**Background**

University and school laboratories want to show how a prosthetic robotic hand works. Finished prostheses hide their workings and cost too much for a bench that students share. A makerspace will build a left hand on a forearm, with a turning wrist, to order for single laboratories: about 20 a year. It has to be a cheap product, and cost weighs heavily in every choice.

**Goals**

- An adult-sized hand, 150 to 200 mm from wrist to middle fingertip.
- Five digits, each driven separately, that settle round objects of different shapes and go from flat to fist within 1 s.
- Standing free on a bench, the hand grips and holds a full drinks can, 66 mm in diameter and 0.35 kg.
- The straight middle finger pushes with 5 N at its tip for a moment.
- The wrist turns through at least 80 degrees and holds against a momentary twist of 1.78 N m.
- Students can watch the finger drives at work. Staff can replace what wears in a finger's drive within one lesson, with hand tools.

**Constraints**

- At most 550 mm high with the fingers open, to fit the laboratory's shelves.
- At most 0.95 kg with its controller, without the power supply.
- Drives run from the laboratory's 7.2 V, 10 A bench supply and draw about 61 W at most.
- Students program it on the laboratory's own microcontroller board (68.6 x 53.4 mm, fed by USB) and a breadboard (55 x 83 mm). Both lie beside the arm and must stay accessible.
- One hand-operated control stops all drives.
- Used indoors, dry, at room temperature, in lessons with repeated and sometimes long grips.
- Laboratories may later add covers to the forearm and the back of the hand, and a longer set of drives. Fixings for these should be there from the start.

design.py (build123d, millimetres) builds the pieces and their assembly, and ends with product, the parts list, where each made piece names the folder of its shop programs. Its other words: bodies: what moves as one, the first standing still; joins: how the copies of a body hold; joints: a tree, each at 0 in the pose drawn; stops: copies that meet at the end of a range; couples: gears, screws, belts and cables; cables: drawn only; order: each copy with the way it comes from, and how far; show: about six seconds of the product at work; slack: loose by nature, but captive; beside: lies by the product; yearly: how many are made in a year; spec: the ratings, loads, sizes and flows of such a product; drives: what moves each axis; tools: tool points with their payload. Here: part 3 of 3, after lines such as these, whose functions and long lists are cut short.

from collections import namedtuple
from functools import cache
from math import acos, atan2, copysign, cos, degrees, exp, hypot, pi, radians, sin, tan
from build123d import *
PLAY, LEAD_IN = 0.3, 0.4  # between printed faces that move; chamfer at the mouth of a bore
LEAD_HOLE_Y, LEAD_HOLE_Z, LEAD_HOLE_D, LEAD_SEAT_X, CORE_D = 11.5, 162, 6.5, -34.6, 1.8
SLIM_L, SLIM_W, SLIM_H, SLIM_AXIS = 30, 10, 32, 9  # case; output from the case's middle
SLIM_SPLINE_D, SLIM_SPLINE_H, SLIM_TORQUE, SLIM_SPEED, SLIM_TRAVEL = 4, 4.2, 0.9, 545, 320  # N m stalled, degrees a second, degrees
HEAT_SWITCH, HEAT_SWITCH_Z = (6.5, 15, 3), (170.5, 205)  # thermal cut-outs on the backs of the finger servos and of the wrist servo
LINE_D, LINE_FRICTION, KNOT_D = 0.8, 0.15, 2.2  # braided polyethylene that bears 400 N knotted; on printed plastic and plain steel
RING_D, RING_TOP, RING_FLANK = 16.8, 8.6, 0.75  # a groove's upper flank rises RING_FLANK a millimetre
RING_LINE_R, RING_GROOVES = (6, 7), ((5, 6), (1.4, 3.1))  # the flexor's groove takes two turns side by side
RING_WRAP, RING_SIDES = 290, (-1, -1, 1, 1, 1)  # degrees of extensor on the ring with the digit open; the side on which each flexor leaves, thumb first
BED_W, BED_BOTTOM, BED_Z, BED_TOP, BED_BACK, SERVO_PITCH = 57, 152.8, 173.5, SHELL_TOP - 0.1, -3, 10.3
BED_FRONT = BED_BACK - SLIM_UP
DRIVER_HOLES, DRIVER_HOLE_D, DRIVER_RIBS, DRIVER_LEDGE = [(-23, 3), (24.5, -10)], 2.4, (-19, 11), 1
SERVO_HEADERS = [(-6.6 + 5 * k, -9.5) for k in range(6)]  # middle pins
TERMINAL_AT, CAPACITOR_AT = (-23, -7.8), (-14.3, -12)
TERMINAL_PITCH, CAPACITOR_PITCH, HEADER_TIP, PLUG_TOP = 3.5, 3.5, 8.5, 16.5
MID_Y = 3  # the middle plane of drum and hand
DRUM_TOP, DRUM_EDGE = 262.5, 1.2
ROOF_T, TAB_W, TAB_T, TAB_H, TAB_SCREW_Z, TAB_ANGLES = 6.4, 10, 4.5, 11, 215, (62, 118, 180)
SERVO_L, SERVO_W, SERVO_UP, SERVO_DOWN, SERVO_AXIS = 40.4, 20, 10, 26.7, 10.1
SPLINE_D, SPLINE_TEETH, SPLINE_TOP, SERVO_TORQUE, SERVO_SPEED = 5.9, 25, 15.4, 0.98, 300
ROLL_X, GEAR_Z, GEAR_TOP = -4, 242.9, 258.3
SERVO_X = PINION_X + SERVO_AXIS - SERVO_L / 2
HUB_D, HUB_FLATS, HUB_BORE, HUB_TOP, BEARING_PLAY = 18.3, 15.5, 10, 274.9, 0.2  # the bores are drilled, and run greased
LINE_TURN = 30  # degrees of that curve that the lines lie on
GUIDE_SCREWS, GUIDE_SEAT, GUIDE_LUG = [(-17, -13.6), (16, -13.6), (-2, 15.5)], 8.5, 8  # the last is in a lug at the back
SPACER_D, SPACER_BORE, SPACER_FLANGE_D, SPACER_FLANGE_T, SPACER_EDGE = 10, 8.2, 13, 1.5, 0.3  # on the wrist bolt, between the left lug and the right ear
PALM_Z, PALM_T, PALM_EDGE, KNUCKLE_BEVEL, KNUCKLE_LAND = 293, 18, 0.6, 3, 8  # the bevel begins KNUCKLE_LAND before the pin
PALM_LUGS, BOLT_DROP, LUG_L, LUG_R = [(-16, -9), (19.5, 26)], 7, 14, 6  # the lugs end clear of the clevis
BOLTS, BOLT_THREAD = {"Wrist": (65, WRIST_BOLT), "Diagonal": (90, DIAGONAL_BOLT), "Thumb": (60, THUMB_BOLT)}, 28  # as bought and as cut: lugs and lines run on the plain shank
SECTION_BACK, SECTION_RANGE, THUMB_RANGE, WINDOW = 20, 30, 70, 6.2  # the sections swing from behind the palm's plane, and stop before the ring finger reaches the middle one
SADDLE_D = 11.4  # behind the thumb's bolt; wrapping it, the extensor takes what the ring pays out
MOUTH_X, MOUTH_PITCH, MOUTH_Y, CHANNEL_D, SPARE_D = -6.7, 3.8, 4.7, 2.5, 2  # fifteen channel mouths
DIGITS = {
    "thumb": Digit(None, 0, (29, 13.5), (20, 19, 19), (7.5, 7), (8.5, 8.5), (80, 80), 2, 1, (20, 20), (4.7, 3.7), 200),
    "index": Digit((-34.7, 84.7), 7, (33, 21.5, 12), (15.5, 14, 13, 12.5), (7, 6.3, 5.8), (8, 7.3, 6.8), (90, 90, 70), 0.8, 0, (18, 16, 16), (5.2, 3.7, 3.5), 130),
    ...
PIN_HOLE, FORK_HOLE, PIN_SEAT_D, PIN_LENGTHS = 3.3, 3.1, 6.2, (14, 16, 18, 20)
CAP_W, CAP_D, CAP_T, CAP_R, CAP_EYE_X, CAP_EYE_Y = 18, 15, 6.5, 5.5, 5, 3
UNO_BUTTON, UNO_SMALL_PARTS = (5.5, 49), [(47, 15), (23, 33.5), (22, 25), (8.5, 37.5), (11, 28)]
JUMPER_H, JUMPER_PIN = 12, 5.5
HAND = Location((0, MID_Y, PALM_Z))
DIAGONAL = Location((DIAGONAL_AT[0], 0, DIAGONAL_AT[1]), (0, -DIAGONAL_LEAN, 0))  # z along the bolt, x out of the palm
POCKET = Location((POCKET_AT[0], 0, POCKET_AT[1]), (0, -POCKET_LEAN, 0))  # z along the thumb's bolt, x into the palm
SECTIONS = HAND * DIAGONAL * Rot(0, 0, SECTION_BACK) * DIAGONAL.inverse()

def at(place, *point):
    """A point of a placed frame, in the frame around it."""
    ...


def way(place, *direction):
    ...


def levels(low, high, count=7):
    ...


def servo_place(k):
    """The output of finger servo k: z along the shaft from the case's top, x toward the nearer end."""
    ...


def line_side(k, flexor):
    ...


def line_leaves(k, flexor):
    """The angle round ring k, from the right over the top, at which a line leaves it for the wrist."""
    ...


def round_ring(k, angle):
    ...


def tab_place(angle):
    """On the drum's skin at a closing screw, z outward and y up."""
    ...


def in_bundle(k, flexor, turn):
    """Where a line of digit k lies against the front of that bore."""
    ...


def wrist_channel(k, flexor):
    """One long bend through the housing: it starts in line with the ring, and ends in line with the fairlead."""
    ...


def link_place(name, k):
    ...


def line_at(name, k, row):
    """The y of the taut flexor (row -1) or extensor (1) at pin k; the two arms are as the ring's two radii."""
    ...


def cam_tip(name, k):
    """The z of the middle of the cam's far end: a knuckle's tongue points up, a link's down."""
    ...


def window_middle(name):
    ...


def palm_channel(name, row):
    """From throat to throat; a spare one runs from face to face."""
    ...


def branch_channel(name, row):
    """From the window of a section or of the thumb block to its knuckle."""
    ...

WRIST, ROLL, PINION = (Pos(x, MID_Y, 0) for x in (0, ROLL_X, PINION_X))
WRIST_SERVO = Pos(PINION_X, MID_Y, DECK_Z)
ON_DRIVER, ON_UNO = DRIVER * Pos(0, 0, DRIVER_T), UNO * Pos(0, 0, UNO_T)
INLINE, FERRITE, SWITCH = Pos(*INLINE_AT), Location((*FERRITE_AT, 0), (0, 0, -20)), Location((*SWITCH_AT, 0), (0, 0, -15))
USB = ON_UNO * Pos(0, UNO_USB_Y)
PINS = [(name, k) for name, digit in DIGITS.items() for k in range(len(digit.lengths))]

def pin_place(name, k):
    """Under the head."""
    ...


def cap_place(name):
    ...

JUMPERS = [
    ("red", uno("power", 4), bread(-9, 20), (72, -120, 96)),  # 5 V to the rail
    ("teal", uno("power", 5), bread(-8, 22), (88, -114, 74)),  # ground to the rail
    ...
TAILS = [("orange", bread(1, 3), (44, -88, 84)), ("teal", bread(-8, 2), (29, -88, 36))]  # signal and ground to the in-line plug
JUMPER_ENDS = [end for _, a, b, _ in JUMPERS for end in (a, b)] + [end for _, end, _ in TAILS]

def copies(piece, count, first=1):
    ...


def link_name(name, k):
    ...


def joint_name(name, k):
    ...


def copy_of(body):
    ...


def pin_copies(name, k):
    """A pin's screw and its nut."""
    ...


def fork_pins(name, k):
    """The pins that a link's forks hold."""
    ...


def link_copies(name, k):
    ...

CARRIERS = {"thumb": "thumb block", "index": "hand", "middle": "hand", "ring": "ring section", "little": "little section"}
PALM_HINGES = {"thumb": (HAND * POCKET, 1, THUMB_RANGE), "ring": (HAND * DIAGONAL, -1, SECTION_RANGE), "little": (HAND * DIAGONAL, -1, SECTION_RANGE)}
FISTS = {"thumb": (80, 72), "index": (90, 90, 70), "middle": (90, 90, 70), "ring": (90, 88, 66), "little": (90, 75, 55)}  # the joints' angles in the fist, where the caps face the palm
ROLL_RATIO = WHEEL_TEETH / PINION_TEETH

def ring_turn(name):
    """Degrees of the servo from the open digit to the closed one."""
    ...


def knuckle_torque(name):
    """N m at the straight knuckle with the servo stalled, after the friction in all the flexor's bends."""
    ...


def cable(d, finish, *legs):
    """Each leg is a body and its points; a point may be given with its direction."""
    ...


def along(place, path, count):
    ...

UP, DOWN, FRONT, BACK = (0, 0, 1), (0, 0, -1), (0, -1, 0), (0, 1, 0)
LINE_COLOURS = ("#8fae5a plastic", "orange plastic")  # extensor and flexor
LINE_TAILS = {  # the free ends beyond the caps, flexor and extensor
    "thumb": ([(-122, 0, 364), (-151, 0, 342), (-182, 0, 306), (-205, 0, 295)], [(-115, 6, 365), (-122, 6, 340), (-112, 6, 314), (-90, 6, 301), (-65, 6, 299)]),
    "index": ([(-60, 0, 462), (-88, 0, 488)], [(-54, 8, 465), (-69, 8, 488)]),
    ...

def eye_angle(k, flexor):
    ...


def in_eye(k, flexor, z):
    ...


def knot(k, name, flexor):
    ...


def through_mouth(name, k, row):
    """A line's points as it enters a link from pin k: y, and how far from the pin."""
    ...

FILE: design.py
def tendon(name, row):
    """From its knot on the ring to the cap; row is -1 for the flexor and 1 for the extensor."""
    k, digit, flexor = list(DIGITS).index(name), DIGITS[name], row < 0
    side, eye = line_side(k, flexor), eye_angle(k, flexor)
    turns = [round_ring(k, eye + side * angle) for angle in levels(20, side * (line_leaves(k, flexor) - eye) % 360, 8)]
    *wound, leaves = [(at(turn, RING_LINE_R[flexor], 0, sum(RING_GROOVES[flexor]) / 2), way(turn, 0, side, 0)) for turn in turns]
    wound = [in_eye(k, flexor, RING_TOP), in_eye(k, flexor, RING_GROOVES[flexor][1] + 0.3), *wound]
    forearm = [leaves, *along(WRIST, wrist_channel(k, flexor), 5), (at(WRIST, *in_bundle(k, flexor, LINE_TURN)), wrist_channel(k, flexor) % 1)]
    forearm += [(at(WRIST, *in_bundle(k, flexor, 0)), UP)]
    mouth = at(HAND, *(palm_channel(name, row) @ 0))
    exit_ = at(ROLL, (k - 1.5) * (LINE_D + PLAY), row * 3.4, HUB_TOP - 1)
    hand = [(exit_, UP), ((exit_.X + (mouth.X - exit_.X) * 0.65, MID_Y + row * (SPACER_D + LINE_D + PLAY) / 2, PALM_Z - BOLT_DROP), (mouth.X - exit_.X, 0, 14)), *along(HAND, palm_channel(name, row), 7)]
    legs = [(f"{name} pulley", *wound), ("forearm", *forearm), ("hand", *hand)]
    if name in PALM_HINGES:
        hinge, out = PALM_HINGES[name][0] * Rot(0, 0, 0 if name == "thumb" else SECTION_BACK / 2), -PALM_HINGES[name][1]
        beside = (SADDLE_D + LINE_D) / 2 if name == "thumb" and not flexor else MOUTH_Y
        legs += [("hand", (at(hinge, 0, row * beside, window_middle(name) + 0.6), way(hinge, out, 0, 0.1)))]
        legs += [(CARRIERS[name], *along(HAND * POCKET if name == "thumb" else SECTIONS, branch_channel(name, row), 4))]
    for j, length in enumerate(digit.lengths):
        place, ends = link_place(name, j), through_mouth(name, j, row)
        if flexor and not j:
            legs += [(CARRIERS[name], (at(place, 0, ends[0][0], -ends[0][1]), way(place, *UP)))]
        if j + 1 < len(digit.radii):
            ends += [(y, length - z) for y, z in through_mouth(name, j + 1, row)[::-1]]
        else:
            ends += [(row * CAP_EYE_Y, length)]
        if not flexor:  # it wraps the cam as the joint bends
            legs += [(link_name(name, j) if j else CARRIERS[name], (at(place, 0, line_at(name, j, row) + 0.2, cam_tip(name, j)), way(place, *UP)))]
        legs += [(link_name(name, j), *[(at(place, 0, y, z), way(place, *UP)) for y, z in ends])]
    legs += [(f"{name} cap", (at(cap_place(name), 0, row * CAP_EYE_Y, CAP_T), way(place, *UP)), *LINE_TAILS[name][not flexor])]
    return cable(LINE_D, LINE_COLOURS[flexor], *legs)


def plugged(k):
    """A lead's last points: into its plug, and down to the header's pin."""
    x, y = SERVO_HEADERS[k]
    return [(at(ON_DRIVER, x, y + 5, PLUG_TOP + 5), DOWN), *[(at(ON_DRIVER, x, y, height), BACK) for height in (PLUG_TOP, HEADER_TIP)]]


LEAD_WAYS = [  # from each finger servo's end, past the side of the pack or under it, toward its plug
    [(-24.3, 14.9, 191.9), ((-28, 12.5, 187.5), DOWN), (-27.2, 9, 177), (-26.8, 4.5, 166), (-25, 3.5, 154), (-14, 1.8, 148)],
    [((-9, 13, 153.5), (0.3, -1, -0.4)), (-4, 4, 147.5)],
    [((-4, 15, 192), (-0.9, -0.5, 0)), ((-22.8, 7.5, 191.8), (-1, -0.2, 0)), ((-26.8, 6, 187.3), DOWN), (-26.8, 3, 175), (-26.8, 1, 162), (-25.5, 0.5, 153), (-15, -1, 149.5), (-2, -1, 147)],
    [((10, 13, 153.5), (0, -1, -0.4)), (9, 4, 147.5)],
    [(24.3, 14.9, 191.9), ((28, 12.5, 187.5), DOWN), (28, 11.5, 168), (26.5, 8, 155), (18, 3, 147)],
]


def servo_lead(k):
    start, heading = at(servo_place(k), SLIM_L / 2 - SLIM_AXIS - 1, 0, 3 - SLIM_H), way(servo_place(k), 1, 0, 0)
    return cable(1.3, "orange plastic", ("forearm", (start, heading), *LEAD_WAYS[k], *plugged(k)))


def heat_lead(k):
    """From a finger servo's cut-out, round the end of the case, to the splice in the red core of the servo's lead."""
    x, back, up = (k - 2) * SERVO_PITCH, BED_FRONT + SLIM_H, 1 - 2 * (k % 2)
    start = (x, back + HEAT_SWITCH[2] / 2, HEAT_SWITCH_Z[0] + up * HEAT_SWITCH[1] / 2)
    return cable(1, "red plastic", ("forearm", (start, (0, 0, up)), ((x, back + 1, BED_Z + up * 15.8), (0, -1, up)), ((x, back - 2.5, BED_Z + up * 17), FRONT)))


def jumper(colour, start, top, end, heading=DOWN):
    rise = Vector(0, 0, JUMPER_H)
    return cable(1.5, f"{colour} plastic", ("forearm", (start + rise, UP), top, (end + rise * (heading == DOWN), heading)))


def quarter_turn(start, heading, then, radius):
    """A cable's points round a square corner, from start on."""
    heading, then = Vector(heading).normalized(), Vector(then).normalized()
    return [(Vector(start) + (heading * sin(a) + then * (1 - cos(a))) * radius, heading * cos(a) + then * sin(a)) for a in levels(0, pi / 2, 3)]


def arm_lead(core, colour):
    """One of the three cores that run side by side from the in-line plug, up the thumb side, through the shell's wall and the tie, and down to the terminal."""
    outside = {(-16, -68, 4): FRONT, (-40, -66, 6): (-0.2, -1, 0.2), (-60, -58, 19): (-0.3, -1, 0.3), (-70, -45, 42): (-0.6, -0.8, 0.3),
               (-72, -25, 80): (-1, 0, 0), (-68, -8, 123): (-0.7, 0.7, -0.1), (-55, 8, 156): (-0.3, 0.9, -0.1)}  # each point, and the way across the cores there
    aside, bend, inward = core * (CORE_D + 0.1), 3.2 * CORE_D, (1, 0, 0)
    before, beyond = [(LEAD_SEAT_X + x, LEAD_HOLE_Y + aside, LEAD_HOLE_Z) for x in (-6, 2.2)]
    (mouth, _), clamped = terminal(core)
    slant = Vector(0, 1, -1).normalized()
    ribbon = [Vector(point) + Vector(across).normalized() * aside for point, across in outside.items()]
    down = [*quarter_turn(beyond, inward, (0, -0.2, -1), bend), *quarter_turn(mouth - (slant + inward) * bend, slant, inward, bend)]
    return cable(CORE_D, f"{colour} plastic", ("forearm", (at(INLINE, -8, -aside, 4), (-1, 0, 0)), *ribbon, (before, inward), *down, clamped))


def supply_lead(core):
    """One of the grey twin lead's cores, from the in-line plug to the stop switch, and on from there."""
    aside = core * (CORE_D + 0.1) / 2
    ends = [(at(SWITCH, x, aside, 5), way(SWITCH, 1, 0, 0)) for x in (-22, 22)]
    between = [(x, y + aside * 1.3, z) for x, y, z in ((26, -56, 16), (60, -46, 26), (93, -29, 25), (120, -5, 25), (148, 7, 22), (176, 4, 12), (215, -14, 3))]
    runs = ([(at(INLINE, 8, 4.5 + aside, 5), (1, 0.3, 0.6)), *between, ends[0]], [ends[1], at(SWITCH, 45, aside, 1.5)])
    return [cable(CORE_D, "#77726a plastic", ("forearm", *run)) for run in runs]


def terminal(pole):
    """A core's last points: to the terminal's mouth, and under its screw."""
    return [(at(ON_DRIVER, TERMINAL_AT[0] - x, TERMINAL_AT[1] + pole * TERMINAL_PITCH, 3.1), (1, 0, 0)) for x in (3.5, 1)]


def hinge(name, on, moves, place, axis, limits=None):
    return {"name": name, "type": "hinge", "on": on, "moves": moves, "at": list(place.position), "axis": list(way(place, *axis)), **({"range": limits} if limits else {})}


def put(names, source, travel):
    return {"put": [names] if isinstance(names, str) else names, "from": [round(v, 4) for v in source], "travel": travel}


def forked_link(name, k):
    """A link with the nuts pushed into the pockets of its forks."""
    nuts = [put(pin_copies(name, pin)[1], way(pin_place(name, pin), *DOWN), 8) for pin in fork_pins(name, k)]
    return {"group": f"{link_name(name, k)} with nuts", "steps": [{"put": [copy_of(link_name(name, k))]}, *nuts]}


def digit_steps(name):
    steps = []
    for k in range(len(DIGITS[name].lengths)):
        piece = f"@{link_name(name, k)} with nuts" if fork_pins(name, k) else copy_of(link_name(name, k))
        steps += [put(piece, way(link_place(name, k), *UP), 20), put(pin_copies(name, k)[0], way(pin_place(name, k), *UP), 22)]
    return steps


def printed(name, finish, material="PLA"):
    return {name: {"folder": name.lower().replace(" ", "_"), "material": material, "finish": f"{finish} plastic"}}


def unit(name, bought, finish, material, grams, **more):
    return {name: {"bought": bought, "finish": finish, "material": material, "grams": grams, **more}}


GREY, DARK, PALE, WHITE, BLUE = "#8e9bab", "#77767a", "#b9c1cc", "#ecebe6", "#1488d8"
FINGER_SERVO = f"hobby servo slim 26 g, 30 x 10 x 32, digital, coreless, steel gears, magnetic angle sensor, {SLIM_TRAVEL} degrees, 0.9 N m at 7.2 V, 1.3 A stalled"
WRIST_SERVO_NAME = "hobby servo standard 55 g, metal gears, 180 degrees, 1 N m"
CONTROLLER = "microcontroller board, Uno size, ATmega32U4, 5 V by USB"
CONTROLLER_GRAMS = {"header 6": 0.6, "header 8": 0.8, "header 10": 1, "chip": 0.2, "regulator": 0.1, "jack": 1.5, "programming header": 0.4, "small part": 0.05}
CONTROLLER_PARTS = [f"Controller {part}-1" for part in ("board", *CONTROLLER_GRAMS, "capacitor", "USB socket", "button")]
CONTROLLER_PARTS += ["Controller header 8-2", "Controller capacitor-2", *copies("Controller small part", len(UNO_SMALL_PARTS) - 1, 2)]
JUMPER_SOCKETS = {1: "Controller header 8-1", 3: "Controller header 8-1", 9: "Controller header 6-1", 11: "Controller header 10-1"}
OPEN, CLOSED = ({f"{name} knuckle": share * (22 if name == "thumb" else 75) for name in DIGITS} for share in (0, 1))

product = {
    "name": "Printed tendon hand with open forearm",
    "yearly": 20,
    "pieces": {name: entry for piece in [
        printed("Foot", "#85838a"), printed("Lower shell", GREY), printed("Upper shell", GREY), printed("Servo bed", PALE, "PETG"), printed("Ring pulley", "black", "PETG"),
        printed("Wrist housing", DARK), printed("Wrist cover", DARK),
        printed("Line guide", WHITE), printed("Wrist pinion", WHITE), printed("Wrist wheel", WHITE), printed("Clevis", "#d5dad8"),
        *[printed(name, GREY) for name in ("Palm", "Ring section", "Little section", "Thumb block")],
        *[printed(link_name(*pin).capitalize(), WHITE) for pin in PINS], printed("Finger cap", BLUE),
        printed("Breadboard tray", PALE), printed("Controller holder", PALE),
        {"Wrist spacer": {"folder": "wrist_spacer", "material": "free-cutting steel 11SMnPb30", "finish": "blackened steel"}},
        {"Board plate": {"folder": "board_plate", "material": "MDF", "finish": "#6b5b4d paint"}},
        {"Driver board": {"folder": "driver_board", "material": "FR4", "finish": "green plastic"}},
        unit("Finger servo case", FINGER_SERVO, "black plastic", "pa6, glass-filled", 25.5),
        unit("Finger servo output", FINGER_SERVO, "steel", "steel", 0.5, threads=[{"male": False, "d": 2, "pitch": 0.4, "from": [0, 0, SLIM_SPLINE_H], "to": [0, 0, 0]}]),
        unit("Servo horn", "servo hub, 20-tooth spline to 8 mm hexagon", "aluminium", "aluminium", 0.5),
        unit("Servo hub", "servo hub, 25-tooth spline to 12 mm hexagon", "aluminium", "aluminium", 1.2),
        unit("Thrust washer", "PTFE thrust washer 19 x 27 x 1", "white plastic", "PTFE", 0.6),
        unit("Heat switch", "thermal cut-out, bimetal, 15 x 6.5 x 3, opens at 50 C, 5 A", "black plastic", "pbt", 1),
        unit("Lead tie", "nylon tie, 2.5 wide, drawn tight on a lead and trimmed", "black plastic", "pa6", 0.1),
        unit("Wrist servo case", WRIST_SERVO_NAME, "black plastic", "pa6, glass-filled", 53.8),
        unit("Wrist servo output", WRIST_SERVO_NAME, "brass", "brass", 1.2, threads=[{"male": False, "d": 3, "pitch": 0.5, "from": [0, 0, SPLINE_TOP], "to": [0, 0, SPLINE_TOP - 4.8]}]),
        unit("Servo header", "shrouded pin header 1x3, 2.54 mm pitch, straight, keyed for a servo plug, 3 A", "black plastic", "pbt", 0.4),
        unit("Servo plug", "servo plug 3 poles, 2.54 mm pitch, keyed, 3 A", "black plastic", "pbt", 0.4),
        unit("Power terminal", "board screw terminal, 3 poles, 3.5 mm pitch, 17 A", "green plastic", "pa6", 2),
        unit("Breadboard", "solderless breadboard, 400 points, self-adhesive back", "#f1e4d4 plastic", "ABS", 38),
        unit("Potentiometer", "breadboard potentiometer 10 k with knob", "#1559a8 plastic", "pbt", 1.5),
        unit("Jumper end", "pin plug of a jumper wire", "black plastic", "pbt", 0.2),
        unit("Controller board", CONTROLLER, "#0f8f8a plastic", "FR4", 12),
        *[unit(f"Controller {part}", CONTROLLER, "black plastic", "pbt", grams) for part, grams in CONTROLLER_GRAMS.items()],
        unit("Controller capacitor", CONTROLLER, "aluminium", "aluminium", 0.3), *[unit(f"Controller {part}", CONTROLLER, "steel", "steel", 0.3) for part in ("USB socket", "button")],
        unit("USB plug", "USB plug, micro-B, moulded on a 4 mm cable, 2 A", "#2450b0 plastic", "PVC", 4),
        unit("Ferrite", "ferrite sleeve for a 4 mm cable", "grey plastic", "ferrite", 4),
        unit("In-line connector", "in-line plug and socket, latched, 3 poles, 10 A", "#2e2a28 plastic", "pa6", 4),
        unit("Stop switch", "in-line cord switch, 10 A 24 V DC", "black plastic", "PC", 14),
        {name: {"bought": size} for name, size in {
            "Foot screw": "WOOD 3x12", "Drum screw": "WOOD 2.5x8", "Plate screw": "WOOD 2.5x8", "Guide screw": "TAPPING 2.2x13",
            **dict.fromkeys(("Driver screw", "Ear screw", "Controller screw"), "TAPPING 2.2x6.5"),
            **dict.fromkeys(("Bed screw", "Wrist servo screw", "Clevis screw"), "TAPPING 2.9x9.5"),
            "Horn screw": "ISO7045 M2x8", "Pinion screw": "ISO7045 M3x16", **{f"Pin screw {length}": f"ISO7045 M3x{length}" for length in PIN_LENGTHS},
            "Pin nut": "ISO10511 M3", "Bolt nut": "ISO4035 M8"}.items()},
        # The wrist bolt is drawn to 1.2 N m with the palm held on its seat, the two pivots are run up until their heads touch; thread locker keeps all three in their nuts
        *[unit(f"{name} bolt", f"socket cap screw M8 x {length}, cut from a part-threaded one {stock} long", "blackened steel", "steel", round(7.2 + 0.395 * length),
               threads=[{"male": True, "d": 8, "pitch": 1.25, "from": [0, 0, BOLT_THREAD - stock], "to": [0, 0, -length]}])
          for name, (stock, length) in BOLTS.items()],
    ] for name, entry in piece.items()},
    "bodies": {
        "forearm": ["Foot-1"],
        "wrist pinion": ["Wrist servo output-1", "Servo hub-1", "Wrist pinion-1", "Pinion screw-1"],
        "hand": ["Wrist wheel-1", "Clevis-1", "Clevis screw-1", "Palm-1", "Wrist spacer-1", "Wrist bolt-1", "Diagonal bolt-1", "Thumb bolt-1", *copies("Bolt nut", 3)],
        **{CARRIERS[name]: [copy_of(CARRIERS[name])] for name in PALM_HINGES},
        **{link_name(*pin): link_copies(*pin) for pin in PINS},
        **{f"{name} cap": [f"Finger cap-{k}"] for k, name in enumerate(DIGITS, 1)},
        **{f"{name} pulley": [f"{piece}-{k}" for piece in ("Finger servo output", "Servo horn", "Horn screw", "Ring pulley")] for k, name in enumerate(DIGITS, 1)},
    },
    "joins": [
        ["Lower shell-1", "Upper shell-1", "glue"], ["Wrist housing-1", "Upper shell-1", "glue"],
        *[[f"Heat switch-{k}", f"Finger servo case-{k}", "glue"] for k in range(1, 6)], ["Heat switch-6", "Wrist servo case-1", "glue"],
        *[[part, "Driver board-1", "solder"] for part in [*copies("Servo header", 6), "Power terminal-1"]],
        # Each "press" is a plug in sprung contacts, which comes out again by hand
        *[[f"Servo plug-{k}", f"Servo header-{k}", "press"] for k in range(1, 7)],
        *[[part, "Controller board-1", "solder"] for part in CONTROLLER_PARTS[1:]],
        ["Breadboard-1", "Breadboard tray-1", "glue"], ["Potentiometer-1", "Breadboard-1", "press"], ["USB plug-1", "Controller USB socket-1", "press"],
        *[[f"Jumper end-{k}", JUMPER_SOCKETS.get(k, "Breadboard-1"), "press"] for k in range(1, len(JUMPER_ENDS) + 1)],
    ],

    "joints": [
        hinge("wrist roll", "forearm", "hand", ROLL * Pos(0, 0, (GEAR_TOP + DRUM_TOP) / 2), UP, [-90 / ROLL_RATIO, 90 / ROLL_RATIO]),
        hinge("wrist servo", "forearm", "wrist pinion", WRIST_SERVO * Pos(0, 0, SERVO_UP), UP),
        *[hinge(f"{name} base", "hand", CARRIERS[name], place * Pos(0, 0, window_middle(name)), (0, 0, sense), [0, swing]) for name, (place, sense, swing) in PALM_HINGES.items()],
        *[hinge(joint_name(name, k), link_name(name, k - 1) if k else CARRIERS[name], link_name(name, k), link_place(name, k), (1, 0, 0), [0, DIGITS[name].ranges[k]])
          for name, k in PINS],
        *[{**hinge(f"{name} cap twist", f"{name} end link", f"{name} cap", cap_place(name), UP), "slack": True} for name in DIGITS],  # a cap is only threaded on its lines
        *[hinge(f"{name} servo", "forearm", f"{name} pulley", servo_place(k), (0, 0, -RING_SIDES[k])) for k, name in enumerate(DIGITS)],
    ],
    "stops": [{"joint": f"{name} base", "at": end, "between": [copy_of(CARRIERS[name]), "Palm-1"]} for name, (_, _, swing) in PALM_HINGES.items() for end in (0, swing)],
    # A servo fixes only the length of its flexor, and the digit settles round what it meets; no part makes these ratios, which only share out the way to the fist
    "couples": [
        {"follows": "wrist servo", "drive": "wrist roll", "ratio": -ROLL_RATIO, "between": ["Wrist pinion-1", "Wrist wheel-1"]},
        *[{"follows": f"{name} servo", "drive": f"{name} knuckle", "ratio": ring_turn(name) / digit.ranges[0], "cable": True} for name, digit in DIGITS.items()],
        *[{"follows": joint_name(name, k), "drive": f"{name} knuckle", "ratio": FISTS[name][k] / FISTS[name][0], "cable": True} for name, k in PINS if k],
        *[{"follows": f"{name} base", "drive": f"{name} knuckle", "ratio": swing / DIGITS[name].ranges[0], "cable": True} for name, (_, _, swing) in PALM_HINGES.items()],
    ],
    # Rated is a third of the stall torque. A digit's is that at its straight knuckle, where the arm is least, after the line's friction
    "drives": [
        {"joint": "wrist roll", "by": ["Wrist servo case-1", "Wrist servo output-1"],
         "rated": round(SERVO_TORQUE * ROLL_RATIO / 3, 2), "peak": round(SERVO_TORQUE * ROLL_RATIO, 2), "speed": round(SERVO_SPEED / ROLL_RATIO), "brake": False},
        *[{"joint": f"{name} knuckle", "by": [f"Finger servo case-{k + 1}", f"Finger servo output-{k + 1}"],
           "rated": round(knuckle_torque(name) / 3, 2), "peak": round(knuckle_torque(name), 2), "speed": round(SLIM_SPEED * digit.ranges[0] / ring_turn(name)), "brake": False}
          for k, (name, digit) in enumerate(DIGITS.items())],
    ],
    "tools": [{"on": "Palm-1", "at": list(at(HAND, -5, -35, 60)), "payload_kg": 0.35}],
    # Servo rail: 7.2 V, from a bench supply limited to 10 A, by the grey lead, the stop switch, the in-line plug and the red and black cores
    # to the driver board's terminal, and there through a transistor that blocks a reversed supply.
    # It feeds five finger servos (1.3 A each, stalled) and the wrist servo (2 A), each by its own resettable fuse, current shunt, header and three-wire lead, whose red core runs through the thermal cut-out on that servo.
    # Driver logic: 5 V, 12 mA, from the board's fused regulator. Its chip takes six angles from the white core, gives the pulses, and reads each shunt through an amplifier, at 1 V an ampere.
    # It lets a servo stall for 1 s, then backs it off to a third of that current, and eases a long grip further, so that the pack stays under 45 C and the cut-outs stay closed.
    # Controller rail: 5 V, 0.1 A, by the blue USB cable. It feeds the potentiometer, whose wiper goes to A0 and sets how far the grip closes; D9 sends the angles.
    # Each servo reads its own angle; there are no brakes.
    "cables": [
        *[tendon(name, row) for name in DIGITS for row in (-1, 1)],
        *[knot(k, name, flexor) for k, name in enumerate(DIGITS) for flexor in (False, True)],
        *[servo_lead(k) for k in range(5)],
        *[heat_lead(k) for k in range(5)],
        cable(1, "red plastic", ("forearm", ((SERVO_X + HEAT_SWITCH[0] / 2, 14.5, HEAT_SWITCH_Z[1]), (1, 0, 0)), (22, 15, 204), (26, 11, 201.5), ((26, 3.4, 197.6), FRONT))),
        cable(1.3, "orange plastic", ("forearm", (at(WRIST_SERVO, SERVO_AXIS - 1, 0, 4 - SERVO_DOWN), (1, 0, 0)),
              ((27, 3.5, 195), (0.1, 0.2, -1)), (29.5, 7.5, 185), (30.5, 11, 175), (31, 11, 165), (29.5, 7, 155), (22.5, 3, 148), *plugged(5))),
        arm_lead(-1, "black"), arm_lead(0, "red"), arm_lead(1, "white"),
        *[jumper(colour, a, top, b) for colour, a, b, top in JUMPERS],
        *[jumper(colour, end, top, at(INLINE, 8, y, 6.5), (-1, 0, -0.5)) for (colour, end, top), y in zip(TAILS, (-2, -5))],
        *supply_lead(-1), *supply_lead(1),
        cable(4, "#2f7fd6 plastic", ("forearm", (at(USB, -38, 0, 1.3), BACK), (144, 0, 8), (124, 36, 3),
              (at(FERRITE, 8, 0, 4.5), way(FERRITE, -1, 0, 0)), (at(FERRITE, -8, 0, 4.5), way(FERRITE, -1, 0, 0)),
              (40, 98, 2.5), (-20, 100, 2.5), (-72, 96, 2.5), (-114, 64, 2.5), (-140, 12, 2.5), (-178, -38, 2.5), (-215, -60, 2.5))),
    ],
    "order": [
        {"put": ["Foot-1"]}, put("Lower shell-1", UP, 20), put(copies("Foot screw", 4), DOWN, 15), put("Upper shell-1", UP, 20), put("Lead tie-1", (1, 0, 0), 10),
        {"group": "bed", "steps": [
            {"put": ["Servo bed-1"]}, *[put([f"Finger servo case-{k}", f"Finger servo output-{k}"], BACK, 20) for k in range(1, 6)], put(copies("Ear screw", 10), BACK, 30), put(copies("Heat switch", 5), BACK, 12),
            *[put(copies(piece, 5), FRONT, 12) for piece in ("Servo horn", "Ring pulley", "Horn screw")]]},
        put("@bed", FRONT, 40), put(copies("Bed screw", 2), FRONT, 20),
        {"group": "cover", "steps": [{"put": ["Wrist cover-1"]}, put("Wrist wheel-1", DOWN, 70), put("Thrust washer-1", UP, 20), put("Clevis-1", UP, 20), put("Clevis screw-1", BACK, 15)]},
        {"group": "wrist", "steps": [  # the drum is closed with the servo at mid travel and the clevis square to it
            {"put": ["Wrist housing-1"]}, put(["Wrist servo case-1", "Wrist servo output-1"], UP, 35), put(copies("Wrist servo screw", 2), UP, 20), put("Heat switch-6", DOWN, 20),
            put("Line guide-1", UP, 20), put(copies("Guide screw", len(GUIDE_SCREWS)), UP, 30),
            put("Servo hub-1", UP, 30), put("Wrist pinion-1", UP, 30), put("Pinion screw-1", UP, 30), put("@cover", UP, 55),
            *[put(f"Drum screw-{k + 1}", way(tab_place(angle), *UP), 12) for k, angle in enumerate(TAB_ANGLES)]]},
        put("@wrist", UP, 20),
        {"group": "driver", "steps": [{"put": ["Driver board-1"]}, put([*copies("Servo header", 6), "Power terminal-1"], FRONT, 10)]},
        {"put": ["@driver"], "path": [[0, -DRIVER_LEDGE - 0.1, 0], [0, 0, -11], [0, -40, 0]]}, put(copies("Driver screw", 2), FRONT, 40),
        put(copies("Servo plug", 6), FRONT, 25),  # on the servos' own leads
        *[forked_link(name, k - 1) for name, k in PINS if k],
        *[{"group": f"{name} digit", "steps": [{"put": [copy_of(CARRIERS[name])]}, *digit_steps(name)]} for name in PALM_HINGES],
        {"group": "hand", "steps": [
            {"put": ["Palm-1"]}, put(copies("Bolt nut", 2, 2), BACK, 20), *digit_steps("middle"), *digit_steps("index"),
            put("@thumb digit", way(POCKET, -1, 0, 0), 30), put("Thumb bolt-1", way(POCKET, *DOWN), 60),
            put("@ring digit", BACK, 50), put("@little digit", BACK, 50), put("Diagonal bolt-1", way(DIAGONAL, *DOWN), 75)]},
        put("@hand", UP, 30), put("Wrist spacer-1", FRONT, 30), put("Wrist bolt-1", (1, 0, 0), 60), put("Bolt nut-1", (-1, 0, 0), 20),
        *[put(f"Finger cap-{k}", way(cap_place(name), *UP), 10) for k, name in enumerate(DIGITS, 1)],  # down the lines, once these are run
        put("Board plate-1", UP, 20), put(["Breadboard tray-1", "Controller holder-1"], UP, 20), put(copies("Plate screw", 6), UP, 20), put("Breadboard-1", UP, 20),
        put(CONTROLLER_PARTS, UP, 20), put(copies("Controller screw", 3), UP, 20), put("Potentiometer-1", UP, 20),
        *[put(end, UP, 20) for end in copies("Jumper end", len(JUMPER_ENDS))], put("USB plug-1", BACK, 15),
        put(["Ferrite-1", "In-line connector-1", "Stop switch-1"], UP, 20),
    ],
    "show": [
        {"move": {"little knuckle": 75, "ring knuckle": 40}, "seconds": 0.6}, {"move": {"ring knuckle": 75, "middle knuckle": 40}, "seconds": 0.5}, {"move": CLOSED, "seconds": 0.8},
        {"move": {"wrist roll": 48}, "seconds": 0.8}, {"move": {"wrist roll": -48, "index knuckle": 0, "middle knuckle": 0}, "seconds": 1.4},
        {"move": {**OPEN, "wrist roll": 0}, "seconds": 1}, {"move": {"thumb knuckle": 75}, "seconds": 0.6}, {"move": OPEN, "seconds": 0.6},
    ],
    "beside": ["Board plate-1", "Ferrite-1", "In-line connector-1", "Stop switch-1"],
    # The loads are the wrist servo's stall torque and the push of a straight finger.
    "spec": {"size": [None, None, 460], "grams": 823, "volts": 7.2, "watts": 61,
             "loads": [{"joint": "wrist roll", "newton_metres": round(SERVO_TORQUE * ROLL_RATIO, 2)},
                       {"on": "Finger cap-3", "newtons": 5, "way": list(BACK), "at": list(at(cap_place("middle"), 0, -CAP_D / 2, CAP_T / 2))}]},
}
